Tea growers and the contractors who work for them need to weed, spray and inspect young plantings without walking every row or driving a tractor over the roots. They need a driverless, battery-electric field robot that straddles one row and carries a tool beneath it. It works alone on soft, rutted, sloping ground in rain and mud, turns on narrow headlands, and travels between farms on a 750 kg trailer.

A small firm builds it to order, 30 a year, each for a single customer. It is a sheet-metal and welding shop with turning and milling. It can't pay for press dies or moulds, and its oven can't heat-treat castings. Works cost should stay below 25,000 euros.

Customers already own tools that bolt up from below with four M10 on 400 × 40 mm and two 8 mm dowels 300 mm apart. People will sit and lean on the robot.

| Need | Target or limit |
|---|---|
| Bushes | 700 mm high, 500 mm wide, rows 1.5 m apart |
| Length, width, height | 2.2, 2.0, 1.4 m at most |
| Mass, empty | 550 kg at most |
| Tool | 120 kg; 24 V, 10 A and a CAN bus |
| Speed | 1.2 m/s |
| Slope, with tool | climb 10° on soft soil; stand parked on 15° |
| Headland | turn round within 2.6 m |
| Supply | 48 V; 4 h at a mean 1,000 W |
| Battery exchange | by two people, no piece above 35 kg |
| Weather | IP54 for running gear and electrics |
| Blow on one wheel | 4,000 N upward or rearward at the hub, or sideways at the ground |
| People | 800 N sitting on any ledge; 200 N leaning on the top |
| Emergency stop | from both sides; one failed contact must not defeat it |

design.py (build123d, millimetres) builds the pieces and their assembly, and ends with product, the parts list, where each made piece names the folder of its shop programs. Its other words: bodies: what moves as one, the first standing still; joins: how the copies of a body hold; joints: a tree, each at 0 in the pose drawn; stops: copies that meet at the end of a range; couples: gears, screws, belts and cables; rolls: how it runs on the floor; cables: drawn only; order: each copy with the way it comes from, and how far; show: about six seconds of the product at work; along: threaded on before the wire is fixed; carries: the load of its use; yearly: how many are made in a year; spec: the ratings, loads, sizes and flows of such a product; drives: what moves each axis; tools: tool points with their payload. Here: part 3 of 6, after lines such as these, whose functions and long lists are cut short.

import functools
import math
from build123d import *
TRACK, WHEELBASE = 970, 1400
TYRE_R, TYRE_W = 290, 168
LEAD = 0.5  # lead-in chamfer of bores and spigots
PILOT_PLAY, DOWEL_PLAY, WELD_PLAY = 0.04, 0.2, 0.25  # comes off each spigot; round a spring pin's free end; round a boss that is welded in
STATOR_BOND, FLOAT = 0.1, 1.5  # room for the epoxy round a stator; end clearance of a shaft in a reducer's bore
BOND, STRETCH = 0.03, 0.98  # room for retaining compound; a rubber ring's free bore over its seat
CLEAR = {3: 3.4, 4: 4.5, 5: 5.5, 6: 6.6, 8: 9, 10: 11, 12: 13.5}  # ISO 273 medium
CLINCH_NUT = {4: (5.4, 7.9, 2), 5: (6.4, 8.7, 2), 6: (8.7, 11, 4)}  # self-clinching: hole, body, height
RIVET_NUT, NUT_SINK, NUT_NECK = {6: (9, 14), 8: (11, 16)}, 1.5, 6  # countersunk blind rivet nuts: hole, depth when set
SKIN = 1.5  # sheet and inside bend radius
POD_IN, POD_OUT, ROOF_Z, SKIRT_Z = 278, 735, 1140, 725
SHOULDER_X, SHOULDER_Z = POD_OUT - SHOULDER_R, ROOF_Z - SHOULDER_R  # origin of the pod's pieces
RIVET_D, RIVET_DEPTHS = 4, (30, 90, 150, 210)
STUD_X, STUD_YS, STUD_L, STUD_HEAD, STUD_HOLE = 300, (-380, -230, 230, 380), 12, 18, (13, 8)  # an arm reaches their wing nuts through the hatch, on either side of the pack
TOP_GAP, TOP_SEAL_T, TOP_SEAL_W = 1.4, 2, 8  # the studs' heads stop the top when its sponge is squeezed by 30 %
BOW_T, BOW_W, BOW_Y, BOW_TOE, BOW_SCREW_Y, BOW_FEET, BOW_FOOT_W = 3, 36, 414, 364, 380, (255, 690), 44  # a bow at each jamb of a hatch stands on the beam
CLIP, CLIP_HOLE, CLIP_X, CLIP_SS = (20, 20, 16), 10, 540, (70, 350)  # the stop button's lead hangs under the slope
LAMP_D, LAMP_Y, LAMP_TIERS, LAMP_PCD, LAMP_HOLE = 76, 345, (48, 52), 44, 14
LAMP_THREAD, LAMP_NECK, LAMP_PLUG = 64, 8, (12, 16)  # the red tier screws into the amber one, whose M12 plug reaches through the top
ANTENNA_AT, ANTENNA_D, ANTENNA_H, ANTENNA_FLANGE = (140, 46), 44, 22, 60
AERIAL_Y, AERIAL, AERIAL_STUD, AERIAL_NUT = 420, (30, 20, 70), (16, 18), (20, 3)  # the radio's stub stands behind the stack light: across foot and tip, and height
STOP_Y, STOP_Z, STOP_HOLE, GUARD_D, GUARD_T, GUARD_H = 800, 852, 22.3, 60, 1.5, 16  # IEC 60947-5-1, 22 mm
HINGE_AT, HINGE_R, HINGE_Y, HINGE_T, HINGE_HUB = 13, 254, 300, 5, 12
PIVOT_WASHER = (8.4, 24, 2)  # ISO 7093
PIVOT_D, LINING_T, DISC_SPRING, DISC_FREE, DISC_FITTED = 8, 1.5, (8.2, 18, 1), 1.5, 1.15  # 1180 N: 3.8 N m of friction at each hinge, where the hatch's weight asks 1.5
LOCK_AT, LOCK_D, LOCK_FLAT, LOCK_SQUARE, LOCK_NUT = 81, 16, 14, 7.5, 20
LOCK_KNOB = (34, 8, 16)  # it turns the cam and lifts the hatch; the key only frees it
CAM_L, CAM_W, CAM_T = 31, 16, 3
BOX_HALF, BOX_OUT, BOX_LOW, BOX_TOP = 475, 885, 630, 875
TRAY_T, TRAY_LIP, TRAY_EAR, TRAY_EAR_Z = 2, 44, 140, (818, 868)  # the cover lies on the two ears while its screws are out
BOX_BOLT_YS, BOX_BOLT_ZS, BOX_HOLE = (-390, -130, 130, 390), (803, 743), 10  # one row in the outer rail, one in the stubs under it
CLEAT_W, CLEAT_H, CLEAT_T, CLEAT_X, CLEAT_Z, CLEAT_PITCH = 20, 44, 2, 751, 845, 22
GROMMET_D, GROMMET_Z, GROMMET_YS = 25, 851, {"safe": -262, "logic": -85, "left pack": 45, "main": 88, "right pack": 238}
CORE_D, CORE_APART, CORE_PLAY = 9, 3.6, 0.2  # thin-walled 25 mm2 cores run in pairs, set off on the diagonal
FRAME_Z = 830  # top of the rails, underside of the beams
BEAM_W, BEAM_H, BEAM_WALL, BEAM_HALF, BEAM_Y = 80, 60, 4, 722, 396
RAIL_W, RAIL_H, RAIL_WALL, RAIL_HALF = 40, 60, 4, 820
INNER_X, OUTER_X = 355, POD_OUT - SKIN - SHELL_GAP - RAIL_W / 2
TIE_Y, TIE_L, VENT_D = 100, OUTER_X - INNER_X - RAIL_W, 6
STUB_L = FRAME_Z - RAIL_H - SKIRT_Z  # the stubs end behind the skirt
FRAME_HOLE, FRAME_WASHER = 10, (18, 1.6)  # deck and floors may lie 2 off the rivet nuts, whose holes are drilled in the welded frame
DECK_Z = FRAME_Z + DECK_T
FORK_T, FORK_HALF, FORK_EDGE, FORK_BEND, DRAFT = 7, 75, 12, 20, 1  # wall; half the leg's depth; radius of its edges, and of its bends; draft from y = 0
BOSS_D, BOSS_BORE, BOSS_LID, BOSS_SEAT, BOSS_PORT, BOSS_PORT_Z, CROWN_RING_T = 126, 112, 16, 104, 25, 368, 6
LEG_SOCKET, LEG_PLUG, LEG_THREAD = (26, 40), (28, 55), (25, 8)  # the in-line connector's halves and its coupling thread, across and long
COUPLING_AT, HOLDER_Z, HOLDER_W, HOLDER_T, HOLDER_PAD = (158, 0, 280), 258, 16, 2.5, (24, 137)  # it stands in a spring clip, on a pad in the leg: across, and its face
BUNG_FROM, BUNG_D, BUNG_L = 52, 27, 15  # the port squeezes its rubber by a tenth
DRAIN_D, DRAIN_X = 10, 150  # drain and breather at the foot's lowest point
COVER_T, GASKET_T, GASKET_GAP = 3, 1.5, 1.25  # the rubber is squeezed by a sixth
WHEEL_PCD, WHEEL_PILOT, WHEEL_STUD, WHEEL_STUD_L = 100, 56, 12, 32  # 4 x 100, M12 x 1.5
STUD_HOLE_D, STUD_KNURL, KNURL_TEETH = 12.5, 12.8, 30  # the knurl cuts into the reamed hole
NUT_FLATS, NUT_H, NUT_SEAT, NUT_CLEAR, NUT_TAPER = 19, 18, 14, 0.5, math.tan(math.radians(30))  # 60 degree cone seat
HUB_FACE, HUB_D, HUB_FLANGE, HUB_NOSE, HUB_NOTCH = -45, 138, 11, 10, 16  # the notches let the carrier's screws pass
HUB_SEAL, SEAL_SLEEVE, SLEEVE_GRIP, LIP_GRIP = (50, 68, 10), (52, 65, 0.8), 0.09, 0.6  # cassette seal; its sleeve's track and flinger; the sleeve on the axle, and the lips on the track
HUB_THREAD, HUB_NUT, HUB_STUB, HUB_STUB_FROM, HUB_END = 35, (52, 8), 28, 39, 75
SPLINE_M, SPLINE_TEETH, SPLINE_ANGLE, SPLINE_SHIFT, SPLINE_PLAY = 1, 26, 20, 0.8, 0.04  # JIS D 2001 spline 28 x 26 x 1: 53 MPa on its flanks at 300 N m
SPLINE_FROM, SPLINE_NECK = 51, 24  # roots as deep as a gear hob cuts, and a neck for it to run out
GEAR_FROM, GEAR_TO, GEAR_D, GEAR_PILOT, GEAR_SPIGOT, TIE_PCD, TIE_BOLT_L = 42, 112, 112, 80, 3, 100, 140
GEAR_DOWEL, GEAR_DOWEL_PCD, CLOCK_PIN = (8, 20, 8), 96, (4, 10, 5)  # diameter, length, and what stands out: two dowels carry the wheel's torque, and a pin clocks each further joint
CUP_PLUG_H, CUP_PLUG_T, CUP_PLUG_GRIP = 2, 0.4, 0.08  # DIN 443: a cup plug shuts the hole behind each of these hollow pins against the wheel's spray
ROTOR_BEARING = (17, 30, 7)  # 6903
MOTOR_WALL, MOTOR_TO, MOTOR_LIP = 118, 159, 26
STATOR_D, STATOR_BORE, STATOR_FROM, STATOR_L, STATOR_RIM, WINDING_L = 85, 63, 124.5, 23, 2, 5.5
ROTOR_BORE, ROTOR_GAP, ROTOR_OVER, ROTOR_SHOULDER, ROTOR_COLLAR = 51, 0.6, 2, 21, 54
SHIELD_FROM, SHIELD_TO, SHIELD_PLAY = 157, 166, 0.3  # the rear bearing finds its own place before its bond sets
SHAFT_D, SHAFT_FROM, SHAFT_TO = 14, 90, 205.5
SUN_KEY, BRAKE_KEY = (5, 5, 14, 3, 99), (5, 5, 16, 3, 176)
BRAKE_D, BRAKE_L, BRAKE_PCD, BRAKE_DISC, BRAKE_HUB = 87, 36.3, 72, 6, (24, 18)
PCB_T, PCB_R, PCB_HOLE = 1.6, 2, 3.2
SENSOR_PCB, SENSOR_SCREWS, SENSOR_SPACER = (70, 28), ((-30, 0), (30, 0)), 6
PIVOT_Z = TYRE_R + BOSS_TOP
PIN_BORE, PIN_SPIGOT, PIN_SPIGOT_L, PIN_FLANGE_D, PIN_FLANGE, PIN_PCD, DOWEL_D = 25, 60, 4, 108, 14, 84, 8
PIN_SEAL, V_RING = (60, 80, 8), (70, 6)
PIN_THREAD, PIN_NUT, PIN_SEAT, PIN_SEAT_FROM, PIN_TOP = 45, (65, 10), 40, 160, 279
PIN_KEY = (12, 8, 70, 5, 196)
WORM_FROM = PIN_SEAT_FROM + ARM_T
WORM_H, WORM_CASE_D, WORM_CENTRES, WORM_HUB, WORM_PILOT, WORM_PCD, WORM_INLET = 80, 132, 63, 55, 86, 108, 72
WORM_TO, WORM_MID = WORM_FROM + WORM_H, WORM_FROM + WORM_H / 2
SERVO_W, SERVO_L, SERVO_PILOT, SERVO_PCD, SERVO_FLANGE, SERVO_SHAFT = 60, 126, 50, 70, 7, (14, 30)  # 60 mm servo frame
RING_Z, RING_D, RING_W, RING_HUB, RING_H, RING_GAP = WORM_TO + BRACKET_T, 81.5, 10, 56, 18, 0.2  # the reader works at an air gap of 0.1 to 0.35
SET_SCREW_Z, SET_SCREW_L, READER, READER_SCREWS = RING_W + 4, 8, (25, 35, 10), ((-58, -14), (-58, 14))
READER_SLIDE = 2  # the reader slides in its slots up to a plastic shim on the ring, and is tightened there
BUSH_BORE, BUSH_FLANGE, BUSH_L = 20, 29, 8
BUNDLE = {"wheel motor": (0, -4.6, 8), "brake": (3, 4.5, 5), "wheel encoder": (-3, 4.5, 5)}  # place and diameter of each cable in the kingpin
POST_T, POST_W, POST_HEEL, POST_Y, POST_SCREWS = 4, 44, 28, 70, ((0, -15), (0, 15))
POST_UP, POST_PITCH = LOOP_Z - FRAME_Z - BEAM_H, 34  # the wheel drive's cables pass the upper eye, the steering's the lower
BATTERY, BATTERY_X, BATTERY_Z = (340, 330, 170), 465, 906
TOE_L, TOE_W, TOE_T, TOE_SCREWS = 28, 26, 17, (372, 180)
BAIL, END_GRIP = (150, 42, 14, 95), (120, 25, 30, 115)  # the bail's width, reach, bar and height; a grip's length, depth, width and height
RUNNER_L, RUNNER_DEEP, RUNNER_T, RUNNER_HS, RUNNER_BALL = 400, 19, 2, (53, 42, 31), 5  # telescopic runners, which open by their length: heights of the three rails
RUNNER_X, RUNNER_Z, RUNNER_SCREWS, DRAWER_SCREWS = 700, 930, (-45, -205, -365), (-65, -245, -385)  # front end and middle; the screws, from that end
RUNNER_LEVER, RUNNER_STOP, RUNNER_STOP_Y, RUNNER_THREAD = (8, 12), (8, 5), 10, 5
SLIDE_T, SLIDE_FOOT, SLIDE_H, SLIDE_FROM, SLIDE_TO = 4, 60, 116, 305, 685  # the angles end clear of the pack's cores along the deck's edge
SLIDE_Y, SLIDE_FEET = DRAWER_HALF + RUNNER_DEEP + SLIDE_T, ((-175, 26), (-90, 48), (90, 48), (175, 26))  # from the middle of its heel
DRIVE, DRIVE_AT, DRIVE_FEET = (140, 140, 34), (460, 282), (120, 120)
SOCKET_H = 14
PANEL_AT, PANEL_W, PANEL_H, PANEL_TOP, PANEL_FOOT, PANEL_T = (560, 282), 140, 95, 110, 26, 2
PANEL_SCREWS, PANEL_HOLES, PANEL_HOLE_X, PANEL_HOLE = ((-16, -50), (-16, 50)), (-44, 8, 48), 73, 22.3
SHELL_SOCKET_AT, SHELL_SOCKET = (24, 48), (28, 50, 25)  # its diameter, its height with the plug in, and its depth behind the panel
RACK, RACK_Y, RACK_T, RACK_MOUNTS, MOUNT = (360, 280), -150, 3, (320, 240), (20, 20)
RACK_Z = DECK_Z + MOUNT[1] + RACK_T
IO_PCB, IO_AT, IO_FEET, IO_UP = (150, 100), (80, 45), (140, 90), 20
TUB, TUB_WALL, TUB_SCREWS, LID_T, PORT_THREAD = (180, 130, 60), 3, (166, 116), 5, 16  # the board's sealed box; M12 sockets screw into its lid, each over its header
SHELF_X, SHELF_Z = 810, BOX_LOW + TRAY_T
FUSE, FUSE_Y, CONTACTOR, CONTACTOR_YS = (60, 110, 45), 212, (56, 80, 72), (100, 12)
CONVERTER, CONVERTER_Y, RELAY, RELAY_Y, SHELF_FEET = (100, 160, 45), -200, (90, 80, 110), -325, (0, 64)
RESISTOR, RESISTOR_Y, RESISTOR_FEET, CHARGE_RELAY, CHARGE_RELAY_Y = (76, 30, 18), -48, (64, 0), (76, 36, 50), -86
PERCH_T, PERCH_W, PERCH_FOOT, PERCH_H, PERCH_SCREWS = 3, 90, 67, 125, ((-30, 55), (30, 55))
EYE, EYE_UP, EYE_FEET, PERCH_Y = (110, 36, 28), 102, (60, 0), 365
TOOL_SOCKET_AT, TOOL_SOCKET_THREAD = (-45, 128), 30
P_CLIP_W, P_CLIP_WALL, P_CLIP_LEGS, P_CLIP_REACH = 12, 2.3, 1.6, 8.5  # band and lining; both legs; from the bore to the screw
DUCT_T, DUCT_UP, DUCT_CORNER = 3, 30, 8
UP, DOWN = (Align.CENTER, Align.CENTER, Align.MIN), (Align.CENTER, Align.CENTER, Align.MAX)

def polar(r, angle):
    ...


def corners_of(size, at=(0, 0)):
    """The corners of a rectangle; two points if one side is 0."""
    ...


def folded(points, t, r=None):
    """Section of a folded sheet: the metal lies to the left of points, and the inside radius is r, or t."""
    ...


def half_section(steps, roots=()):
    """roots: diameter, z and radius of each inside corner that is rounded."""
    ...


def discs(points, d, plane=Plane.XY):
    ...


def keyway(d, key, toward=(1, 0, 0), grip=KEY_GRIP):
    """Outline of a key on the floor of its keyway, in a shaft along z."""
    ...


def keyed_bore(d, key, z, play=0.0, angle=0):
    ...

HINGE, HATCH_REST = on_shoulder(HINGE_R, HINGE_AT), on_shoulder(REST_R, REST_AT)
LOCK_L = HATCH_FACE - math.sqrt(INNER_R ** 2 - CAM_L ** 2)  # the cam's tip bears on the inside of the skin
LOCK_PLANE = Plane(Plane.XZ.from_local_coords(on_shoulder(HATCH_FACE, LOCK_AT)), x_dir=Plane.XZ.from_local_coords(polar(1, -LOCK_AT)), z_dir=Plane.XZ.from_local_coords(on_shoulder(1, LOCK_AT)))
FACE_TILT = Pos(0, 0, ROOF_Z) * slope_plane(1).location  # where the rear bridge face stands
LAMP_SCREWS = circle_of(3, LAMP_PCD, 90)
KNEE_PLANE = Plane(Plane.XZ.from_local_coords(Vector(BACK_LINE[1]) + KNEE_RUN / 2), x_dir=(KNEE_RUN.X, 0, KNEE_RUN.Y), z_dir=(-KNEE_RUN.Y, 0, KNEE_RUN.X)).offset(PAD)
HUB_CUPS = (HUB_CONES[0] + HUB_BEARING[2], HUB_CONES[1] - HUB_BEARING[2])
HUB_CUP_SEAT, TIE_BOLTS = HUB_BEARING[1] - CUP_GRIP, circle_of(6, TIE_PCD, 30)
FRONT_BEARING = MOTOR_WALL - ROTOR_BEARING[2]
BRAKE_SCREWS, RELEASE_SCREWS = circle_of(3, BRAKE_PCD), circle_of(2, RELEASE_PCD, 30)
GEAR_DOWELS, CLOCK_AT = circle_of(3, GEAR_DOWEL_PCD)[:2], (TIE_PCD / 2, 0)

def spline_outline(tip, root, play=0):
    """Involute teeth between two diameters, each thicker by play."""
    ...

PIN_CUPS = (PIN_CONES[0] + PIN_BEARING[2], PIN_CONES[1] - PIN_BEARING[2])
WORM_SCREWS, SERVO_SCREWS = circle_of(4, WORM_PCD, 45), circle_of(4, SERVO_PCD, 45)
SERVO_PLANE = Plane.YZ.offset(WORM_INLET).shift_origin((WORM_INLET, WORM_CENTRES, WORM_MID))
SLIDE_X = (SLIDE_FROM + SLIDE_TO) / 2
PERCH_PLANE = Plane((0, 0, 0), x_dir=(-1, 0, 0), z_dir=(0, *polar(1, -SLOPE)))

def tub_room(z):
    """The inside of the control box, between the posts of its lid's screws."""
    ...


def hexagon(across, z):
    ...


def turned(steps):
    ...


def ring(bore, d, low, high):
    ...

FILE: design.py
def make_washer_bolt(length):
    """M6; its captive washer is drawn in one with it"""
    washer, t = FRAME_WASHER
    with BuildPart() as bolt:
        add(turned([(0, t - length), (6, t - length, LEAD), (6, 0), (washer, 0), (washer, t), (0, t)]))
        extrude(hexagon(10, t), 4)
    return bolt.part


def make_standoff():
    return hex_nut(5, 10, DUCT_UP)


def make_p_clip(d):
    """The cables run along y, and the screw stands at +x. Band and lining are drawn in one"""
    r, screw = (d + CORE_PLAY) / 2 + P_CLIP_WALL, d / 2 + P_CLIP_REACH
    with BuildPart() as clip:
        with BuildSketch(Plane.XZ):
            Rectangle(screw + P_CLIP_W / 2, P_CLIP_LEGS, align=Align.MIN)
            with Locations((0, r)):
                Circle(r)
                Circle(r - P_CLIP_WALL, mode=Mode.SUBTRACT)
        extrude(amount=P_CLIP_W / 2, both=True)
        fillet(clip.edges().filter_by(Axis.Z).group_by(Axis.X)[-1], P_CLIP_W / 3)
        extrude(discs([(screw, 0)], CLEAR[5]), P_CLIP_LEGS, mode=Mode.SUBTRACT)
    return clip.part


# A runner opens toward +x from x = 0; its fixed rail's back lies on z = 0. The catches inside it aren't drawn
BALL_ROWS = [[(k * (outer + inner - 2 * RUNNER_T) / 4, 0.65 * RUNNER_DEEP) for k in (-1, 1)] for outer, inner in zip(RUNNER_HS, RUNNER_HS[1:])]

RUNNER_HOLES, DRAWER_HOLES = ([(x, 0) for x in xs] for xs in (RUNNER_SCREWS, DRAWER_SCREWS))


def runner_rail(high, web, lips, hole):
    """A channel from the back of its web to its lips."""
    way = 1 if lips > web else -1
    with BuildPart() as rail:
        with BuildSketch(Plane.YZ):
            add(folded([(-high / 2, lips), (-high / 2, web), (high / 2, web), (high / 2, lips)][::way], RUNNER_T, RUNNER_T / 2))
        extrude(amount=-RUNNER_L)
        extrude(discs(RUNNER_HOLES, hole), RUNNER_DEEP, mode=Mode.SUBTRACT)
    return rail.part


def runner_stops(low, high, travelling=False):
    """A rail's travelling lugs run between the two pairs of the rail that carries it."""
    long = RUNNER_STOP[0]
    with BuildPart() as lugs:
        for x in [RUNNER_L / 2 + long] if travelling else [0, RUNNER_L / 2 + 2 * long]:
            with Locations(*[(-x, k * RUNNER_STOP_Y, low) for k in (-1, 1)]):
                Box(*RUNNER_STOP, high - low, align=(Align.MAX, Align.CENTER, Align.MIN))
    return lugs.part


def make_fixed_rail():
    with BuildPart() as rail:
        add(runner_rail(RUNNER_HS[0], 0, RUNNER_DEEP - RUNNER_T, CLEAR[5]))
        extrude(discs(BALL_ROWS[0], RUNNER_BALL + 0.1, Plane.YZ), -RUNNER_L, mode=Mode.SUBTRACT)
        add(runner_stops(RUNNER_T, 3 * RUNNER_T - LEAD))
    return rail.part


def make_middle_rail():
    """The fixed rail's screws pass its holes. Its rows of balls are drawn as bars"""
    with BuildPart() as rail:
        add(runner_rail(RUNNER_HS[1], 3 * RUNNER_T, RUNNER_DEEP - RUNNER_T, 2 * CLEAR[5]))
        extrude(discs(BALL_ROWS[0] + BALL_ROWS[1], RUNNER_BALL, Plane.YZ), -RUNNER_L)
        add([runner_stops(RUNNER_T + LEAD, 3 * RUNNER_T, True), runner_stops(4 * RUNNER_T, 7 * RUNNER_T)])
    return rail.part


def make_drawer_rail():
    """The drawer is screwed to its three nuts. The lever at its front frees the catch that locks it shut and right out."""
    face = Plane.XY.offset(RUNNER_DEEP)
    with BuildPart() as rail:
        add(runner_rail(RUNNER_HS[2], RUNNER_DEEP, RUNNER_DEEP / 2, 2 * CLEAR[5]))
        extrude(discs(BALL_ROWS[1], RUNNER_BALL + 0.1, Plane.YZ), -RUNNER_L, mode=Mode.SUBTRACT)
        add(runner_stops(5 * RUNNER_T, RUNNER_DEEP - RUNNER_T, True))
        for d, mode in ((CLINCH_NUT[5][1], Mode.ADD), (5, Mode.SUBTRACT)):
            extrude(discs(DRAWER_HOLES, d, face), -RUNNER_THREAD, mode=mode)
        with Locations(face):
            Box(*RUNNER_LEVER, 3 * RUNNER_T, align=(Align.MIN, Align.CENTER, Align.MAX))
    return rail.part


def make_disc_spring():
    """As fitted."""
    bore, outside, t = DISC_SPRING
    return turned([(bore, DISC_FITTED - t), (outside - 2, 0), (outside, 0), (outside, t), (bore + 2, DISC_FITTED), (bore, DISC_FITTED)])


def make_spring_pin():
    with BuildPart() as pin:
        add(turned([(DOWEL_D - 3, 0), (DOWEL_D, 0, 0.8), (DOWEL_D, 20, 0.8), (DOWEL_D - 3, 20)]))
        Box(DOWEL_D, 0.8, 20, align=(Align.MIN, Align.CENTER, Align.MIN), mode=Mode.SUBTRACT)
    return pin.part


def make_cup_plug():
    """Its open end lies on z = 0."""
    d, high, t = GEAR_DOWEL[0] + CUP_PLUG_GRIP, CUP_PLUG_H, CUP_PLUG_T
    return turned([(d - 2 * t, 0), (d, 0), (d, high, t), (0, high), (0, high - t), (d - 2 * t, high - t, t / 2)])


def make_wing_nut():
    """DIN 315 M6."""
    with BuildPart() as nut:
        add(turned([(6, 0), (12, 0), (9.6, 7.8), (6, 7.8)]))
        with BuildSketch(Plane.XZ):
            Polygon((4, 2.8), (5.5, 2.8), (15, 10), (15, 13.8), (10, 15.6), (4, 7.8), align=None)
            mirror(about=Plane.YZ)
        extrude(amount=1.2, both=True)
    return nut.part


GREASE_NIPPLE_D = 6  # thread, major diameter
GREASE_NIPPLE_DEEP = 5.5  # length of the thread
GREASE_NIPPLE_AF = 7  # hexagon, across flats
GREASE_NIPPLE_BODY = 3  # height of the hexagon
GREASE_NIPPLE_ANGLE = 0  # the head's lean from the thread's axis
GREASE_NIPPLE_Z = 3  # height at which the head's axis leaves the thread's
GREASE_NIPPLE_OUT = 0  # along the head's axis to its foot
GREASE_NIPPLE_HEAD = 6.5  # diameter of the head's bead, which the coupler grips


def make_grease_nipple_nipple():
    lean = math.radians(GREASE_NIPPLE_ANGLE)
    along = (math.sin(lean), 0, math.cos(lean))
    with BuildPart() as nipple:
        Cylinder(GREASE_NIPPLE_D / 2, GREASE_NIPPLE_DEEP, align=(Align.CENTER, Align.CENTER, Align.MAX))
        chamfer(nipple.edges().group_by(Axis.Z)[0], 0.6)
        with BuildSketch():
            RegularPolygon(GREASE_NIPPLE_AF / 2, 6, major_radius=False, rotation=30)  # a flat faces +x
        extrude(amount=GREASE_NIPPLE_BODY)
        with BuildSketch(Plane(origin=(0, 0, GREASE_NIPPLE_Z), x_dir=(along[2], 0, -along[0]), z_dir=(0, -1, 0))):  # half the head
            f = GREASE_NIPPLE_OUT
            Polygon((0, 0), (3, 0), (3, f), (2.45, f + 1.4), (2.45, f + 2.8), (GREASE_NIPPLE_HEAD / 2, f + 3.8), (GREASE_NIPPLE_HEAD / 2, f + 4.9), (1.6, f + 7.5), (0, f + 7.5), align=None)
        revolve(axis=Axis((0, 0, GREASE_NIPPLE_Z), along))
        with Locations(Plane(origin=(0, 0, GREASE_NIPPLE_Z), x_dir=(along[2], 0, -along[0]), z_dir=along).offset(GREASE_NIPPLE_OUT + 7.5)):
            Cylinder(1, 1, mode=Mode.SUBTRACT)
            with Locations((0, 0, -0.9)):
                Sphere(0.9)  # the ball that closes it
        with Locations((0, 0, -GREASE_NIPPLE_DEEP)):
            Cylinder(1.25, GREASE_NIPPLE_DEEP + GREASE_NIPPLE_Z, align=(Align.CENTER, Align.CENTER, Align.MIN), mode=Mode.SUBTRACT)
    return nipple.part


def make_relief_valve():
    with BuildPart() as valve:
        add(turned([(0, -GREASE_NIPPLE_DEEP), (6, -GREASE_NIPPLE_DEEP, LEAD), (6, 6, 1), (0, 6)]))
        extrude(hexagon(GREASE_NIPPLE_AF, 0), GREASE_NIPPLE_BODY)
    return valve.part


def make_weld_stud():
    return turned([(0, 0), (STUD_HEAD, 0), (STUD_HEAD, TOP_GAP), (6, TOP_GAP), (6, STUD_L, LEAD), (0, STUD_L)])


def make_rivet_nut(d):
    """Without the collar that its neck folds into behind the wall"""
    hole, depth = RIVET_NUT[d]
    return turned([(d, -depth), (hole, -depth, LEAD), (hole, -NUT_SINK), (hole + 2 * NUT_SINK, 0), (CLEAR[d], 0), (CLEAR[d], -NUT_NECK), (d, -NUT_NECK)])


def make_rivet(grip):
    head = [(RIVET_D, 0), (7, 0), (7, 0.8), (RIVET_D, 2.4), (0, 2.4)]
    return turned([(d, -grip - z) for d, z in head[::-1]] + head)


def make_clinch_nut(d):
    hole, body, high = CLINCH_NUT[d]
    return turned([(d, -0.9), (hole, -0.9), (hole, 0), (body, 0), (body, high), (d, high)])


def hex_nut(d, across, high):
    with BuildPart() as nut:
        extrude(hexagon(across, 0), high)
        Hole(d / 2)
    return nut.part


def make_locknut(d, size):
    with BuildPart() as nut:
        revolve(half_section([(d, 0), (size[0], 0, 2), (size[0], size[1], 1), (d, size[1])]), Axis.Z)
        with PolarLocations(size[0] / 2, 4, 45):
            Box(5, 6, size[1], align=UP, mode=Mode.SUBTRACT)
    return nut.part


def make_key(d, key, toward=(1, 0, 0)):
    with BuildPart() as bar:
        extrude(keyway(d, key, toward, 0), key[1])
    return bar.part


def roller_cones(size):
    """A taper roller's diameter, its half taper, the lean of its axis, its distance from the apex, and the apex."""
    bore, outside, width, _, angle = size
    roller, pitch_r = 0.235 * (outside - bore), (outside + bore) / 4
    half = math.radians(angle) * roller / (2 * pitch_r + roller)
    lean = math.radians(angle) - half
    return roller, half, lean, pitch_r / math.sin(lean), 0.47 * width - pitch_r / math.tan(lean)


def make_bearing_cup(size):
    """Its back lies on z = 0."""
    _, outside, _, wide, angle = size
    race = [2 * (0.04 + (z - roller_cones(size)[4]) * math.tan(math.radians(angle))) for z in (0, wide)]
    return turned([(race[0], 0), (outside, 0, 1), (outside, wide), (race[1], wide)])


def make_bearing_cone(size):
    """Inner ring and rollers; its back lies on z = the bearing's width."""
    bore, outside, width, _, _ = size
    roller, half, lean, far, apex = roller_cones(size)
    long, low, high = 0.66 * width, 0.13 * width, 0.81 * width
    race = [2 * ((z - apex) * math.tan(lean - half) + 0.3) for z in (low, high)]
    with BuildPart() as cone:
        revolve(half_section([(bore, 0), (race[0] + 0.3 * roller, 0), (race[0] + 0.3 * roller, low), (race[0], low), (race[1], high), (race[1] + 0.7 * roller, high), (race[1] + 0.7 * roller, width), (bore, width, 1)]), Axis.Z)
        with PolarLocations(0, round(1.3 * (outside + bore) / roller)):
            with Locations(Pos(0, 0, apex) * Rot(0, math.degrees(lean), 0) * Pos(0, 0, far)):
                Cone((far - long / 2) * math.tan(half), (far + long / 2) * math.tan(half), long)
    return cone.part


def make_inner_ring():
    bore, _, width = ROTOR_BEARING
    return ring(bore, ROTOR_SHOULDER + 0.2, 0, width)


def make_outer_ring():
    _, outside, width = ROTOR_BEARING
    return turned([(ROTOR_SHOULDER + 0.4, 0), (outside, 0, 0.3), (outside, width, 0.3), (ROTOR_SHOULDER + 0.4, width)])


def make_shaft_seal(size):
    """The air side lies on z = 0."""
    d, outside, w = size
    return turned([(outside, 0, LEAD), (outside, w, LEAD), (outside - 4, w), (outside - 4, 2.2), (d + 5, 2.2), (d + 5, w - LEAD), (d + 3.5, w - LEAD), (d, 0.75 * w), (d, 0.7 * w), (d + 3.2, 2.2), (d + 3.5, 0)])


def make_cassette_seal():
    """Its three lips run on its own sleeve: two on the track, one on the flinger. The air side lies on z = 0."""
    (_, outside, w), (track, flinger, t) = HUB_SEAL, SEAL_SLEEVE
    lip = track - LIP_GRIP
    return turned([(flinger + 1, 0), (outside, 0, LEAD), (outside, w, LEAD), (outside - 4, w), (outside - 4, 5), (track + 4, 5), (track + 3, w - 1), (lip, w - 2), (lip, w - 2.5), (track + 2, 4.5), (lip, 3), (lip, 2.5),
                   (track + 4, 3), (flinger - 3, t), (flinger - 2, t), (flinger - 4, 3), (flinger + 1, 3)])


def make_cassette_sleeve():
    (d, _, w), (track, flinger, t) = HUB_SEAL, SEAL_SLEEVE
    return turned([(d - SLEEVE_GRIP, 0), (flinger, 0), (flinger, t), (track, t), (track, w), (d - SLEEVE_GRIP, w)])


def make_v_ring():
    d, (outside, high) = PIN_SEAL[0], V_RING
    return turned([(STRETCH * d, 0), (outside - 2, 0), (outside - 2, high / 2), (d + 3, high / 2), (outside + 2, high - 0.6), (outside + 2, high), (outside, high), (STRETCH * d, high - 2)])


def make_wheel_stud():
    """Its head bears on z = 0, and its knurl bites into the hub."""
    with BuildPart() as stud:
        add(turned([(0, 4), (16, 4, LEAD), (16, 0), (WHEEL_STUD, 0), (WHEEL_STUD, -WHEEL_STUD_L, 1), (0, -WHEEL_STUD_L)]))
        with BuildSketch():
            Polygon(*[polar((STUD_KNURL, 2 * STUD_HOLE_D - STUD_KNURL)[k % 2] / 2, 180 * k / KNURL_TEETH) for k in range(2 * KNURL_TEETH)], align=None)
        extrude(amount=2 - HUB_FLANGE)
    return stud.part


def make_wheel_nut():
    with BuildPart() as nut:
        add(hex_nut(WHEEL_STUD, NUT_FLATS, NUT_H))
        Cone(NUT_SEAT / 2 + NUT_CLEAR * NUT_TAPER, NUT_SEAT / 2 + (NUT_CLEAR + NUT_H) * NUT_TAPER, NUT_H, align=UP, mode=Mode.INTERSECT)
    return nut.part


def make_grommet(panel, cables=()):
    """The panel's outer face lies on z = 0. It closes on each cable, given by place and diameter; drawn without its slit, and with its bores stretched"""
    with BuildPart() as grommet:
        add(turned([(0, 2), (GROMMET_D + 6, 2, 1), (GROMMET_D + 6, 0), (GROMMET_D, 0), (GROMMET_D, -panel), (GROMMET_D + 4, -panel), (GROMMET_D, -panel - 2), (0, -panel - 2)]))
        for x, y, d in cables:
            with Locations((x, y)):
                Hole((d + CORE_PLAY) / 2)
    return grommet.part


def make_cable_bush():
    """Its ribs are drawn as one spigot"""
    return turned([(BUSH_BORE, 2, 1), (BUSH_FLANGE, 2, LEAD), (BUSH_FLANGE, 0), (PIN_BORE, 0), (PIN_BORE, -BUSH_L, LEAD), (BUSH_BORE, -BUSH_L, 1)])


def make_leg_socket():
    """The harness's free end, above z = 0; its thread points down."""
    (d, long), (thread, grip) = LEG_SOCKET, LEG_THREAD
    return turned([(0, -grip), (thread, -grip, LEAD), (thread, 0), (d, 0), (d, long, 2), (0, long)])


def make_leg_plug():
    (d, long), (thread, grip) = LEG_PLUG, LEG_THREAD
    return turned([(0, -long), (d, -long, 3), (d, 0), (thread, 0), (thread, -grip - 1), (0, -grip - 1)])


def make_connector_clip():
    """Drawn as the connector spreads it, which slides in from above; free, its jaws are 1.5 closer."""
    d, foot = LEG_PLUG[0], HOLDER_PAD[1] - COUPLING_AT[0]
    with BuildPart() as clip:
        with BuildSketch():
            Circle(d / 2 + HOLDER_T)
            Rectangle(-foot, HOLDER_W, align=(Align.MAX, Align.CENTER))
            Circle(d / 2, mode=Mode.SUBTRACT)
            Rectangle(d, 0.7 * d, align=(Align.MIN, Align.CENTER), mode=Mode.SUBTRACT)
        extrude(amount=HOLDER_W / 2, both=True)
        extrude(discs([(0, 0)], 5, Plane.YZ), foot, mode=Mode.SUBTRACT)
    return clip.part


def make_port_bung():
    """Seals on the drilled port of the crown and on the three cables, and takes their twist; drawn without its slit"""
    with BuildPart() as bung:
        add(turned([(0, 0), (BUNG_D + 3, 0, LEAD), (BUNG_D + 3, 2), (BUNG_D, 2), (BUNG_D, BUNG_L, 1.5), (0, BUNG_L)]))
        for x, y, d in BUNDLE.values():
            with Locations((x, y)):
                Hole((d + CORE_PLAY) / 2)
    return bung.part


def make_cable_clip():
    """Drawn without its slit"""
    with BuildPart() as clip:
        Box(CLIP[0], CLIP[1], 2, align=DOWN)
        Box(CLIP_HOLE, CLIP[1] / 2, CLIP[2], align=DOWN)
        extrude(discs([(0, -CLIP_HOLE)], 6 + CORE_PLAY, Plane.XZ), CLIP[1], both=True, mode=Mode.SUBTRACT)
    return clip.part


def make_tube_plug(w, h, wall):
    """Its ribs are drawn as one spigot"""
    with BuildPart() as plug:
        with BuildSketch():
            RectangleRounded(h, w, 2 * wall)
        extrude(amount=3)
        with BuildSketch():
            RectangleRounded(h - 2 * wall, w - 2 * wall, wall)
            RectangleRounded(h - 3 * wall, w - 3 * wall, wall / 2, mode=Mode.SUBTRACT)
        extrude(amount=-12)
    return plug.part


def make_crown_plug():
    """What comes down the kingpin's bore drains through its middle."""
    return turned([(VENT_D / 2, -2), (BOSS_D - 2, -2, 1), (BOSS_D - 2, 0), (BOSS_BORE, 0), (BOSS_BORE / STRETCH, 6), (BOSS_BORE - 1, 10), (BOSS_BORE - 6, 10), (BOSS_BORE - 6, 0), (VENT_D / 2, 0)])


def make_drain_plug():
    """Flush with the foot; its porous middle is drawn solid"""
    with BuildPart() as plug:
        add(turned([(0, -FORK_T + 1), (DRAIN_D, -FORK_T + 1, LEAD), (DRAIN_D, 0), (0, 0)]))
        extrude(hexagon(5, 0), -3, mode=Mode.SUBTRACT)
    return plug.part


# ================================================================ bought: wheel drive
GEAR_ROOM, SUN_FROM, END_PLAY = (GEAR_FROM + 12, GEAR_TO - 9), HUB_END + 6, 0.05  # without the gear teeth


def make_planetary_case():
    with BuildPart() as case:
        revolve(half_section([(HUB_NUT[0] + 2.2, GEAR_FROM - GEAR_SPIGOT), (GEAR_PILOT - PILOT_PLAY, GEAR_FROM - GEAR_SPIGOT, LEAD), (GEAR_PILOT - PILOT_PLAY, GEAR_FROM), (GEAR_D, GEAR_FROM, 1), (GEAR_D, GEAR_TO, 1), (GEAR_PILOT, GEAR_TO, LEAD),
                              (GEAR_PILOT, GEAR_TO - 4), (MOTOR_LIP + 0.2, GEAR_TO - 4), (MOTOR_LIP + 0.2, GEAR_ROOM[1]), (GEAR_PILOT + 6, GEAR_ROOM[1]), (GEAR_PILOT + 6, GEAR_ROOM[0]), (HUB_NUT[0] + 2.2, GEAR_ROOM[0])]), Axis.Z)
        extrude(discs(TIE_BOLTS, CLEAR[6], Plane.XY.offset(GEAR_FROM)), GEAR_TO - GEAR_FROM, mode=Mode.SUBTRACT)
        extrude(discs(GEAR_DOWELS, GEAR_DOWEL[0], Plane.XY.offset(GEAR_FROM)), GEAR_DOWEL[2] + 2, mode=Mode.SUBTRACT)
        extrude(discs([CLOCK_AT], CLOCK_PIN[0] + DOWEL_PLAY / 2, Plane.XY.offset(GEAR_TO)), -CLOCK_PIN[2] - 1, mode=Mode.SUBTRACT)
    return case.part


def make_planetary_output():
    with BuildPart() as carrier:
        low, high = GEAR_ROOM[0] + END_PLAY, GEAR_ROOM[1] - END_PLAY
        revolve(half_section([(HUB_STUB + 1, HUB_STUB_FROM + FLOAT), (HUB_NUT[0] + 2, HUB_STUB_FROM + FLOAT), (HUB_NUT[0] + 2, low), (GEAR_PILOT, low), (GEAR_PILOT, high), (MOTOR_LIP + 8, high), (MOTOR_LIP + 8, SUN_FROM - END_PLAY), (0, SUN_FROM - END_PLAY),
                              (0, SPLINE_FROM), (HUB_STUB + 1, SPLINE_FROM)]), Axis.Z)
        with BuildSketch(Plane.XY.offset(SPLINE_FROM)):
            add(spline_outline(HUB_STUB, HUB_STUB - 2 * SPLINE_M, SPLINE_PLAY))
        extrude(amount=HUB_END + FLOAT - SPLINE_FROM, mode=Mode.SUBTRACT)
    return carrier.part


def make_planetary_input():
    with BuildPart() as sun:
        revolve(half_section([(0, SUN_FROM), (MOTOR_LIP + 6, SUN_FROM), (MOTOR_LIP + 6, GEAR_ROOM[1] - END_PLAY), (MOTOR_LIP, GEAR_ROOM[1] - END_PLAY), (MOTOR_LIP, GEAR_TO - 4), (0, GEAR_TO - 4)]), Axis.Z)
        extrude(keyed_bore(SHAFT_D, SUN_KEY, SHAFT_FROM - FLOAT), GEAR_TO - SHAFT_FROM, mode=Mode.SUBTRACT)
    return sun.part


def make_stator():
    with BuildPart() as stack:
        add(ring(STATOR_BORE, STATOR_D, 0, STATOR_L))
        with PolarLocations(STATOR_BORE / 2, 18):
            Box(2.4, 1.2, STATOR_L, align=UP, mode=Mode.SUBTRACT)  # slot mouths
    return stack.part


def make_windings():
    inner, outer = STATOR_BORE + 2.6, STATOR_D - 2 * STATOR_RIM - 1
    with BuildPart() as windings:
        for z, way in ((0, -1), (STATOR_L, 1)):
            revolve(half_section([(inner, z), (outer, z), (outer, z + way * WINDING_L, 1.5), (inner, z + way * WINDING_L, 1.5)]), Axis.Z)
    return windings.part


def make_magnet_ring():
    with BuildPart() as rotor:
        add(ring(ROTOR_BORE, STATOR_BORE - 2 * ROTOR_GAP, -ROTOR_OVER, STATOR_L + ROTOR_OVER))
        with PolarLocations(STATOR_BORE / 2 - ROTOR_GAP, 20):
            Box(6, 0.5, 3 * STATOR_L, mode=Mode.SUBTRACT)  # between the magnets
    return rotor.part


def make_brake_body():
    """Coil, armature plate and three sleeves, braked; two M3 holes in its back take the encoder."""
    with BuildPart() as body:
        revolve(half_section([(BRAKE_HUB[0] + 1, BRAKE_DISC), (BRAKE_D - 1, BRAKE_DISC), (BRAKE_D - 1, BRAKE_DISC + 5), (BRAKE_D, BRAKE_DISC + 5), (BRAKE_D, BRAKE_L, 1), (BRAKE_HUB[0] + 1, BRAKE_L)]), Axis.Z)
        extrude(discs(BRAKE_SCREWS, 8), BRAKE_DISC)
        extrude(discs(BRAKE_SCREWS, 4.3), BRAKE_L, mode=Mode.SUBTRACT)
        extrude(discs([(y, x) for x, y in SENSOR_SCREWS], 3, Plane.XY.offset(BRAKE_L)), -8, mode=Mode.SUBTRACT)
        extrude(discs(RELEASE_SCREWS, 5, Plane.XY.offset(BRAKE_L)), BRAKE_DISC - BRAKE_L, mode=Mode.SUBTRACT)
    return body.part


def make_brake_disc():
    with BuildPart() as disc:
        Cylinder(BRAKE_PCD / 2 - 5, BRAKE_DISC, align=UP)
        Cylinder(BRAKE_HUB[0] / 2, BRAKE_HUB[1], align=UP)
        extrude(keyed_bore(SHAFT_D, BRAKE_KEY, 0), BRAKE_HUB[1], mode=Mode.SUBTRACT)
    return disc.part


# ================================================================ bought: steering
WORM_D, WORM_WHEEL, WORM_REAR, WORM_THRUST = 24, (108, 24), -46, (32, 8)
LIMITER_D, LIMITER_PLATE, LIMITER_SPRING = 80, 6, (3, 4)  # friction plates on both sides of the wheel; thickness and fitted height of their spring
SERVO_SOCKETS = {"steering motor": (80, 16), "steering encoder": (110, 14)}  # from the flange, diameter
SERVO_KEY, SERVO_ROTOR = (5, 5, 20, 3, -18), (30, 20, 84)  # the rotor's diameter, from, to


def make_worm_case():
    with BuildPart() as case:
        revolve(half_section([(0, WORM_FROM + 1), (WORM_CASE_D, WORM_FROM + 1, 5), (WORM_CASE_D, WORM_TO, 2), (WORM_PILOT, WORM_TO), (WORM_PILOT, WORM_TO + 2), (0, WORM_TO + 2)]), Axis.Z)
        with BuildSketch(SERVO_PLANE):
            RectangleRounded(SERVO_W + 2, SERVO_W + 2, 6)
        extrude(amount=WORM_REAR - 12 - WORM_INLET)
        with Locations((0, 0, WORM_MID)):
            Cylinder(WORM_WHEEL[0] / 2 + 2, WORM_WHEEL[1] + 4, mode=Mode.SUBTRACT)
            Cylinder(WORM_HUB / 2 + 0.05, 2 * WORM_H, mode=Mode.SUBTRACT)
            Cylinder(LIMITER_D / 2 + 1, WORM_H - 24, mode=Mode.SUBTRACT)
        extrude(discs([(0, 0)], WORM_D + 0.1, SERVO_PLANE), WORM_REAR - END_PLAY - WORM_INLET, mode=Mode.SUBTRACT)
        extrude(discs([(0, 0)], WORM_THRUST[0] + 0.1, SERVO_PLANE.offset(WORM_REAR - END_PLAY - WORM_INLET)), WORM_THRUST[1] + 2 * END_PLAY, mode=Mode.SUBTRACT)
        extrude(discs([(0, 0)], SERVO_PILOT + PILOT_PLAY, SERVO_PLANE), -4, mode=Mode.SUBTRACT)
        extrude(discs(SERVO_SCREWS, 5, SERVO_PLANE), -12, mode=Mode.SUBTRACT)
        extrude(discs(WORM_SCREWS, 8, Plane.XY.offset(WORM_TO)), -16, mode=Mode.SUBTRACT)
    return case.part


def make_worm_wheel():
    with BuildPart() as wheel:
        with Locations((0, 0, WORM_MID)):
            Cylinder(WORM_WHEEL[0] / 2, WORM_WHEEL[1])
            Torus(WORM_CENTRES, WORM_D / 2 + 0.2, mode=Mode.SUBTRACT)
            Cylinder(WORM_HUB / 2, WORM_H, mode=Mode.SUBTRACT)
    return wheel.part


def make_limiter_hub():
    """The reducer's hollow shaft. The wheel slips between its two plates at 220 N m, and the ring encoder keeps the true angle; plates and nut are drawn in one with it"""
    low, high = WORM_MID - WORM_WHEEL[1] / 2, WORM_MID + WORM_WHEEL[1] / 2
    nut = high + LIMITER_PLATE + LIMITER_SPRING[1]
    with BuildPart() as hub:
        add(ring(0, WORM_HUB, WORM_FROM, RING_Z))
        add([ring(0, LIMITER_D, low - LIMITER_PLATE, low), ring(0, LIMITER_D, high, high + LIMITER_PLATE), ring(0, WORM_HUB + 12, nut, nut + 5)])
        extrude(keyed_bore(PIN_SEAT, PIN_KEY, WORM_FROM, angle=90), RING_Z - WORM_FROM, mode=Mode.SUBTRACT)
    return hub.part


def make_limiter_spring():
    (t, fitted), z = LIMITER_SPRING, WORM_MID + WORM_WHEEL[1] / 2 + LIMITER_PLATE
    return turned([(WORM_HUB + 1, z + fitted - t), (LIMITER_D - 4, z), (LIMITER_D - 2, z), (LIMITER_D - 2, z + t), (WORM_HUB + 3, z + fitted), (WORM_HUB + 1, z + fitted)])


def make_worm():
    """Like the motor, it is built along z from the motor's flange."""
    with BuildPart() as worm:
        rear, (collar, long) = WORM_REAR - WORM_INLET, WORM_THRUST
        add(turned([(0, rear), (collar, rear), (collar, rear + long), (WORM_D, rear + long), (WORM_D, -5), (0, -5)]))
        extrude(keyed_bore(SERVO_SHAFT[0], SERVO_KEY, 0), -SERVO_SHAFT[1] - 2, mode=Mode.SUBTRACT)
    return worm.part


def make_servo_case():
    with BuildPart() as motor:
        with BuildSketch():
            RectangleRounded(SERVO_W, SERVO_W, 5)
        extrude(amount=SERVO_L)
        Cylinder(SERVO_PILOT / 2, 3, align=DOWN)
        with BuildSketch(Plane.XY.offset(SERVO_FLANGE)):
            with Locations(*corners_of((SERVO_W, SERVO_W))):
                RectangleRounded(22, 22, 5)  # room for the screws and their key
        extrude(amount=SERVO_L, mode=Mode.SUBTRACT)
        extrude(discs(SERVO_SCREWS, CLEAR[5]), SERVO_FLANGE, mode=Mode.SUBTRACT)
        for along, d in SERVO_SOCKETS.values():
            extrude(discs([(0, along)], d, Plane.XZ.offset(-SERVO_W / 2)), -SOCKET_H)
        Cylinder(SERVO_SHAFT[0] / 2 + 0.05, 2 * (SERVO_L - 20), mode=Mode.SUBTRACT)
        add(ring(0, SERVO_ROTOR[0] + 1, SERVO_ROTOR[1] - END_PLAY, SERVO_ROTOR[2] + END_PLAY), mode=Mode.SUBTRACT)
    return motor.part


def make_servo_shaft():
    with BuildPart() as shaft:
        add(ring(0, SERVO_SHAFT[0], -SERVO_SHAFT[1], SERVO_L - 21))
        add(ring(0, *SERVO_ROTOR))
        extrude(keyway(SERVO_SHAFT[0], SERVO_KEY), SERVO_KEY[1])
    return shaft.part


def make_encoder_ring():
    with BuildPart() as scale_ring:
        revolve(half_section([(PIN_SEAT, 0), (RING_D, 0), (RING_D, RING_W), (RING_HUB, RING_W), (RING_HUB, RING_H, LEAD), (PIN_SEAT, RING_H)]), Axis.Z)
        extrude(discs([(0, SET_SCREW_Z)], 4, Plane.YZ), RING_HUB, mode=Mode.SUBTRACT)
        extrude(discs([(0, SET_SCREW_Z)], 4, Plane.XZ), RING_HUB, mode=Mode.SUBTRACT)
    return scale_ring.part


def make_encoder_reader():
    with BuildPart() as reader:
        with Locations((-RING_D / 2 - RING_GAP, 0, 0)):
            Box(*READER, align=(Align.MAX, Align.CENTER, Align.MIN))
        fillet(reader.edges().filter_by(Axis.Z), 1.5)
        for width, depth in ((CLEAR[3], READER[2]), (6, 3.2)):
            with BuildSketch(Plane.XY.offset(READER[2])):
                with Locations(*READER_SCREWS):
                    SlotCenterToCenter(READER_SLIDE, width)
            extrude(amount=-depth, mode=Mode.SUBTRACT)
    return reader.part


# ================================================================ bought: electrics. Sockets, with their plugs in, are (x, y, diameter) on the case's top
BLIND = 10  # depth of the M5 holes under each case
COMPUTER_SOCKETS = {"tool": (50, 70, 14), "camera": (50, -80, 14), "receiver": (50, -55, 12), "radio": (50, 30, 12), "bus": (50, -25, 14)}
RECEIVER_SOCKETS = {"data": (-35, 0, 12), "antenna": (35, 0, 10)}
SPLITTER_SOCKETS = {"main": (20, -15, 22), "tool": (-20, -15, 16), 0: (90, -15, 20), 1: (70, 15, 20), 2: (-70, 15, 20), 3: (-90, -15, 20), "chopper": (20, 18, 16), "switch": (55, -15, 12)}
CHOPPER_SOCKETS, RESISTOR_SOCKETS = {"in": (20, 0, 16)}, {"in": (-8, 0, 8), "out": (-20, 0, 8)}
FUSE_SOCKETS = {"right pack": (0, 26, 22), "left pack": (16, -8, 22), "plus": (16, -38, 18), "minus": (-12, -38, 18), "logic": (20, 44, 12)}
CONTACTOR_SOCKETS = {"in": (0, 16, 18), "out": (0, -16, 18), "coil": (19, 0, 10), "in tap": (-20, 22, 8), "out tap": (-20, -22, 8), "mirror in": (20, 26, 8), "mirror out": (20, -26, 8)}
CHARGE_RELAY_SOCKETS = {"in": (-30, -6, 8), "out": (-8, -6, 8), "coil": (8, -8, 10), "mirror in": (20, 9, 8), "mirror out": (24, -8, 8)}
CONVERTER_SOCKETS = {"in": (25, 60, 14), "out": (-6, 60, 14), "relay": (-25, -60, 12)}
RELAY_SOCKETS = {"supply": (-25, 25, 12), "loops": (-6, 25, 14), "safe": (-20, -15, 22), "first": (24, 4, 10), "second": (24, -12, 10), "precharge": (9, 28, 10), "feedback out": (24, -28, 10), "feedback in": (24, 28, 10)}
BATTERY_SOCKETS = {"power": (125, 76, 22), "charge": (146, 104, 16), "bus": (110, 120, 12)}  # y, z, diameter on its outer face
EYE_SOCKETS = {"data": (40, 12), "stop": (20, 12), "aerial": (-30, 10)}  # x, diameter on the upper edge
ISOLATOR = (44, 44, 84)


def cased(size, feet, sockets, fins=()):
    with BuildPart() as case:
        with BuildSketch():
            RectangleRounded(size[0], size[1], 5)
        extrude(amount=size[2])
        chamfer(case.edges().group_by(Axis.Z)[-1], 1.5)
        if fins:
            with Locations(*[(x, 0, size[2]) for x in fins]):
                Box(5, size[1], 16, mode=Mode.SUBTRACT)
        for x, y, d in sockets.values():
            extrude(discs([(x, y)], d, Plane.XY.offset(size[2] - 2)), SOCKET_H + 2)
        extrude(discs(corners_of(feet), 5), BLIND, mode=Mode.SUBTRACT)
    return case.part


def make_battery():
    """A drawer pack: with its three plugs out, it is pulled out by the bail on its face, and carried by the grips in its ends."""
    (deep, wide, _), (span, reach, bar, bail_z), (*grip, grip_z) = BATTERY, BAIL, END_GRIP
    with BuildPart() as pack:
        Box(*BATTERY, align=UP)
        fillet(pack.edges().filter_by(Axis.Z), 10)
        chamfer(pack.edges().group_by(Axis.Z)[-1], 4)
        with Locations(*corners_of((0, TOE_SCREWS[1]))):
            Box(deep + 2 * TOE_L, TOE_W, TOE_T, align=UP)
        extrude(discs(corners_of(TOE_SCREWS), CLEAR[8]), TOE_T, mode=Mode.SUBTRACT)
        with BuildSketch(Plane.XY.offset(bail_z)):
            with Locations((deep / 2, 0)):
                RectangleRounded(2 * reach, span, bar + 6)
                RectangleRounded(2 * (reach - bar), span - 2 * bar, 6, mode=Mode.SUBTRACT)
        extrude(amount=bar)
        with Locations(*[(0, k * (wide - grip[1]) / 2, grip_z) for k in (-1, 1)]):
            Box(*grip, mode=Mode.SUBTRACT)
        for y, z, d in BATTERY_SOCKETS.values():
            extrude(discs([(y, z)], d, Plane.YZ.offset(deep / 2)), SOCKET_H)
    return pack.part


def make_control_box():
    with BuildPart() as tub:
        with BuildSketch():
            RectangleRounded(TUB[0], TUB[1], 2 * TUB_WALL)
        extrude(amount=TUB[2])
        extrude(tub_room(TUB_WALL), TUB[2], mode=Mode.SUBTRACT)
        extrude(discs(corners_of(IO_FEET), 10), IO_UP)
        for points, d, z, depth in ((IO_FEET, 5, 0, BLIND), (IO_FEET, 3, IO_UP, -8), (TUB_SCREWS, 4, TUB[2], -12)):
            extrude(discs(corners_of(points), d, Plane.XY.offset(z)), depth, mode=Mode.SUBTRACT)
    return tub.part


def make_round_socket():
    """M12, with its plug in; its O-ring bears on z = 0, and its leads end in a latched plug for the board."""
    with BuildPart() as socket:
        add(turned([(0, -9), (PORT_THREAD, -9, LEAD), (PORT_THREAD, 0), (15, 0), (15, SOCKET_H + 6, 1), (0, SOCKET_H + 6)]))
        extrude(hexagon(18, 0), 4)
    return socket.part


def make_window_unit(lenses, sockets):
    """The camera, with its lenses, or the radio."""
    with BuildPart() as unit:
        with BuildSketch():
            RectangleRounded(EYE[0], EYE[1], 8)
        extrude(amount=EYE[2])
        if lenses:
            extrude(discs(lenses, 16, Plane.XY.offset(EYE[2])), -3, mode=Mode.SUBTRACT)
        for x, d in (EYE_SOCKETS[name] for name in sockets):
            extrude(discs([(x, EYE[2] / 2)], d, Plane.XZ.offset(-EYE[1] / 2)), -SOCKET_H)
        extrude(discs(corners_of(EYE_FEET), 5), BLIND, mode=Mode.SUBTRACT)
    return unit.part


def make_rubber_mount():
    d, high = MOUNT
    return turned([(5, 0), (d, 0), (d, high), (5, high), (5, high - 8), (0, high - 8), (0, 8), (5, 8)])

def make_antenna():
    return turned([(0, -ANTENNA_H), (ANTENNA_D, -ANTENNA_H, 2), (ANTENNA_D, 0), (ANTENNA_FLANGE, 0), (ANTENNA_FLANGE, 3, 2), (0, 3)])


def make_aerial():
    """Its foot seals on z = 0; its stud is the socket of its lead."""
    (foot, tip, high), (stud, long) = AERIAL, AERIAL_STUD
    return turned([(0, -long), (stud, -long, LEAD), (stud, 0), (foot, 0), (foot, high / 7), (tip, high, 3), (0, high)])


def make_amber_tier():
    with BuildPart() as tier:
        top, floor = LAMP_TIERS[0], LAMP_TIERS[0] - LAMP_NECK - 2
        add(turned([(0, 0), (LAMP_D - 2, 0), (LAMP_D - 2, top), (LAMP_THREAD, top), (LAMP_THREAD, floor), (0, floor)]))
        Cylinder(LAMP_PLUG[0] / 2, LAMP_PLUG[1], align=DOWN)
        extrude(discs(LAMP_SCREWS, 4), BLIND, mode=Mode.SUBTRACT)
    return tier.part


def make_red_tier():
    with BuildPart() as tier:
        Cylinder(LAMP_D / 2, LAMP_TIERS[1], align=UP)
        fillet(tier.edges().group_by(Axis.Z)[-1], 6)
        Cylinder(LAMP_THREAD / 2, LAMP_NECK, align=DOWN)
    return tier.part


# 22 mm panel parts: the panel's front lies on z = 0, and each is clamped by its ring nut
PANEL_THREAD, NECK = 22, 13
CHARGE_FACE, TOOL_FACE, SOCKET_DEEP, SOCKET_BACK = (30, 14, 20), (40, 14, 27), 12, 40  # collar, its height, and the bore: neither plug fits the other's socket


def panel_body(collar, high, bore=0, depth=0, length=NECK, thread=PANEL_THREAD):
    hollow = [(bore, high), (bore, high - depth), (0, high - depth)] if bore else [(0, high)]
    return turned([(0, -length), (thread, -length), (thread, 0), (collar, 0), (collar, high, 1), *hollow])


def make_socket_cap(collar, high, bore):
    """Drawn without its tether"""
    return turned([(0, high - 6), (bore, high - 6, LEAD), (bore, high), (collar, high), (collar, high + 4, 1), (0, high + 4)])


def make_ring_nut(thread=PANEL_THREAD):
    with BuildPart() as nut:
        Cylinder((thread + 7) / 2, 6, align=DOWN)
        with PolarLocations((thread + 7) / 2, 12):
            Cylinder(1.4, 6, align=DOWN, mode=Mode.SUBTRACT)
        Cylinder(thread / 2, 6, align=DOWN, mode=Mode.SUBTRACT)
    return nut.part


def make_contact_block(size):
    with BuildPart() as block:
        with BuildSketch(Plane.XY.offset(-NECK)):
            RectangleRounded(size[0], size[1], 2)
        extrude(amount=NECK - size[2])
        add(ring(PANEL_THREAD, 29, -NECK, 3 - NECK))  # the collar that clips over the neck
    return block.part


def make_stop_guard():
    return turned([(STOP_HOLE, -GUARD_T), (GUARD_D, -GUARD_T), (GUARD_D, GUARD_H, LEAD), (GUARD_D - 4, GUARD_H), (GUARD_D - 4, 0), (STOP_HOLE, 0)])


def make_mushroom():
    with BuildPart() as head:
        add(turned([(0, 10), (18, 10), (18, 20), (40, 20), (40, 39), (0, 39)]))
        fillet(head.edges().group_by(Axis.Z)[-1], 9)
    return head.part


def make_isolator_collar():
    return turned([(16.2, -NECK), (PANEL_THREAD, -NECK), (PANEL_THREAD, 0), (40, 0), (40, 6, 1), (12, 6), (12, 3 - NECK), (16.2, 3 - NECK)])


def make_isolator_knob():
    with BuildPart() as knob:
        add(turned([(0, 0.1 - NECK), (16, 0.1 - NECK), (16, 2.9 - NECK), (11.9, 2.9 - NECK), (11.9, 6.2), (36, 6.2), (36, 12), (0, 12)]))
        with BuildSketch(Plane.XY.offset(12)):
            SlotOverall(36, 10)
        extrude(amount=16)
    return knob.part


def make_lock_housing():
    with BuildPart() as housing:
        add(turned([(11, -LOCK_L + 0.2), (LOCK_D, -LOCK_L + 0.2), (LOCK_D, 0), (22, 0), (22, 5, 1.5), (11, 5)]))
        with Locations(*[(0, k * (LOCK_FLAT + LOCK_D) / 2, 0) for k in (-1, 1)]):
            Box(LOCK_D, LOCK_D, LOCK_L, align=DOWN, mode=Mode.SUBTRACT)
    return housing.part


def make_lock_insert():
    with BuildPart() as insert:
        add(turned([(0, -LOCK_L), (10.9, -LOCK_L), (10.9, 5.2), (20, 5.2), (20, 5 + LOCK_KNOB[2], 2), (0, 5 + LOCK_KNOB[2])]))
        with BuildSketch(Plane.XY.offset(5 + LOCK_KNOB[2])):  # its wings stand clear of the hatch, for the fingers
            SlotOverall(*LOCK_KNOB[:2])
        extrude(amount=-LOCK_KNOB[2] / 2)
        with Locations((0, 0, -LOCK_L)):
            Box(LOCK_SQUARE, LOCK_SQUARE, CAM_T - 0.2, align=DOWN)
            Cylinder(5 / 2, 12, mode=Mode.SUBTRACT)
        with Locations((0, 0, 5 + LOCK_KNOB[2])):
            Box(2, 8, 6, mode=Mode.SUBTRACT)  # key slot
    return insert.part


# ================================================================ places. The left half is the right half turned about z
def at(frames, *places):
    return [frame * place for frame in frames for place in places]


def spots(points, z=0, flip=False):
    return [Pos(x, y, z) * Rot(180 * flip, 0, 0) for x, y in points]


def copies(piece, places):
    return [place * piece for place in places]


FLIP, OUTWARD = Rot(180, 0, 0), Rot(0, 90, 0)
SIDES = [Rot(0, 0, 0), Rot(0, 0, 180)]
CORNERS = ["front right", "rear right", "rear left", "front left"]
KINGPINS = at(SIDES, *[Pos(TRACK / 2, end * WHEELBASE / 2) for end in (-1, 1)])
FORKS, PIVOTS = at(KINGPINS, Pos(0, 0, TYRE_R)), at(KINGPINS, Pos(0, 0, PIVOT_Z))
AXLES, KNEES, SERVOS = at(FORKS, OUTWARD), at(FORKS, KNEE_PLANE.location), at(PIVOTS, SERVO_PLANE.location)
PIN_BEARINGS, HUB_BEARINGS = at(PIVOTS, Pos(0, 0, PIN_CUPS[0]) * FLIP, Pos(0, 0, PIN_CUPS[1])), at(AXLES, Pos(0, 0, HUB_CUPS[0]) * FLIP, Pos(0, 0, HUB_CUPS[1]))
ROTOR_BEARINGS, BRAKES = at(AXLES, Pos(0, 0, FRONT_BEARING), Pos(0, 0, SHIELD_FROM)), at(AXLES, Pos(0, 0, SHIELD_TO))
SENSORS = at(BRAKES, Pos(0, 0, BRAKE_L + SENSOR_SPACER + PCB_T) * Rot(0, 0, -90) * Rot(0, 180, 0))
PODS, BOXES, FACES = at(SIDES, Pos(SHOULDER_X, 0, SHOULDER_Z)), at(SIDES, Pos(POD_OUT, 0, BOX_LOW)), at(SIDES, FACE_TILT)
HINGES = at(PODS, *[Pos(HINGE[0], end * HINGE_Y, HINGE[1]) for end in (-1, 1)])
LUG_FACE = HINGE_Y - HINGE_T / 2 - LINING_T
HINGE_PINS, RESTS = (at(PODS, *[Pos(x, end * LUG_FACE, z) * Rot(-90 * end, 0, 0) for end in (-1, 1)]) for x, z in (HINGE, HATCH_REST))
DISC_SEAT = LINING_T + HINGE_T + PIVOT_WASHER[2]
BEAMS = at(SIDES, Pos(0, BEAM_Y, FRAME_Z + BEAM_H / 2))
INNER_RAILS, OUTER_RAILS = (at(SIDES, Pos(x, 0, FRAME_Z - RAIL_H / 2) * Rot(0, 0, 90)) for x in (INNER_X, OUTER_X))
POSTS = at(SIDES, *[Pos(TRACK / 2, end * BEAM_Y, FRAME_Z + BEAM_H) * Rot(0, 0, 90 - 90 * end) for end in (-1, 1)])
POST_EYES = [post * Pos(0, POST_Y, up) * Rot(-90, 0, 0) * Rot(0, 0, 180 * (k % 2) * (up == POST_UP)) for up in (POST_UP, POST_UP - POST_PITCH) for k, post in enumerate(POSTS)]
STUBS = at(OUTER_RAILS, *[Pos(y, 0, -(RAIL_H + STUB_L) / 2) * Rot(0, -90, 0) for y in BOX_BOLT_YS])
PORT, COUPLINGS = Pos(BUNG_FROM, 0, BOSS_PORT_Z) * OUTWARD, at(FORKS, Pos(COUPLING_AT))
RIGHT_INLETS, LEFT_INLETS = ({name: side * Pos(POD_OUT + TRAY_T, y, GROMMET_Z) * OUTWARD for name, y in GROMMET_YS.items()} for side in SIDES)
SAFE_INLET, TOOL_INLET = RIGHT_INLETS.pop("safe"), LEFT_INLETS.pop("logic")  # the first takes a single cable; the left box needs only the second
LOCKS = at(PODS, LOCK_PLANE.location)
STOPS = at(SIDES, Pos(POD_OUT + GUARD_T, STOP_Y, STOP_Z) * OUTWARD)
CLEATS = at(BOXES, *[Pos(CLEAT_X - POD_OUT, end * BOX_HALF, CLEAT_Z - BOX_LOW) * Rot(-90 * end, 0, 0) for end in (-1, 1)])
TOP = Pos(0, 0, ROOF_Z + TOP_GAP)
DRIVES = at(SIDES, *[Pos(DRIVE_AT[0], end * DRIVE_AT[1], DECK_Z) * Rot(0, 0, 90 - 90 * end) for end in (-1, 1)])
PACKS, PANELS = at(SIDES, Pos(BATTERY_X, 0, BATTERY_Z)), at(SIDES, Pos(*PANEL_AT, DECK_Z))
SLIDES = at(SIDES, *[Pos(SLIDE_X, end * SLIDE_Y, DECK_Z) * Rot(0, 0, 90 + 90 * end) for end in (-1, 1)])
RUNNERS = at(SIDES, *[Pos(RUNNER_X, end * (SLIDE_Y - SLIDE_T), RUNNER_Z) * Rot(90 * end, 0, 0) for end in (-1, 1)])
BOW_SCREWS = [screw for x in BOW_FEET for screw in at(SIDES, *spots([(x, end * BOW_SCREW_Y) for end in (-1, 1)], FRAME_Z + BEAM_H + BOW_T))]
CLIPS = at(FACES, *[Pos(CLIP_X, s, -SKIN) for s in CLIP_SS])
ISOLATORS, CHARGERS, RESETS = (at(PANELS, Pos(PANEL_HOLE_X, y, PANEL_H)) for y in PANEL_HOLES)
SHELL_SOCKETS = at(PANELS, Pos(*SHELL_SOCKET_AT, PANEL_H))
TOOL_SOCKET = Pos(*TOOL_SOCKET_AT, FRAME_Z) * FLIP
RACK_TOP = Pos(0, RACK_Y, RACK_Z)
CONTROL_BOX = RACK_TOP * Pos(*IO_AT)
IO_BOARD, IO_LID = CONTROL_BOX * Pos(0, 0, IO_UP), CONTROL_BOX * Pos(0, 0, TUB[2] + GASKET_GAP)
PERCHES = at(SIDES, Pos(0, PERCH_Y, FRAME_Z + BEAM_H))
RADIO, CAMERA = EYES = at(PERCHES, PERCH_PLANE.location * Pos(0, EYE_UP, PERCH_T))
SHELF = Pos(SHELF_X, 0, SHELF_Z)
FUSE_BOX, SAFETY_RELAY, PRECHARGE, PRECHARGE_RELAY = (SHELF * Pos(0, y) for y in (FUSE_Y, RELAY_Y, RESISTOR_Y, CHARGE_RELAY_Y))
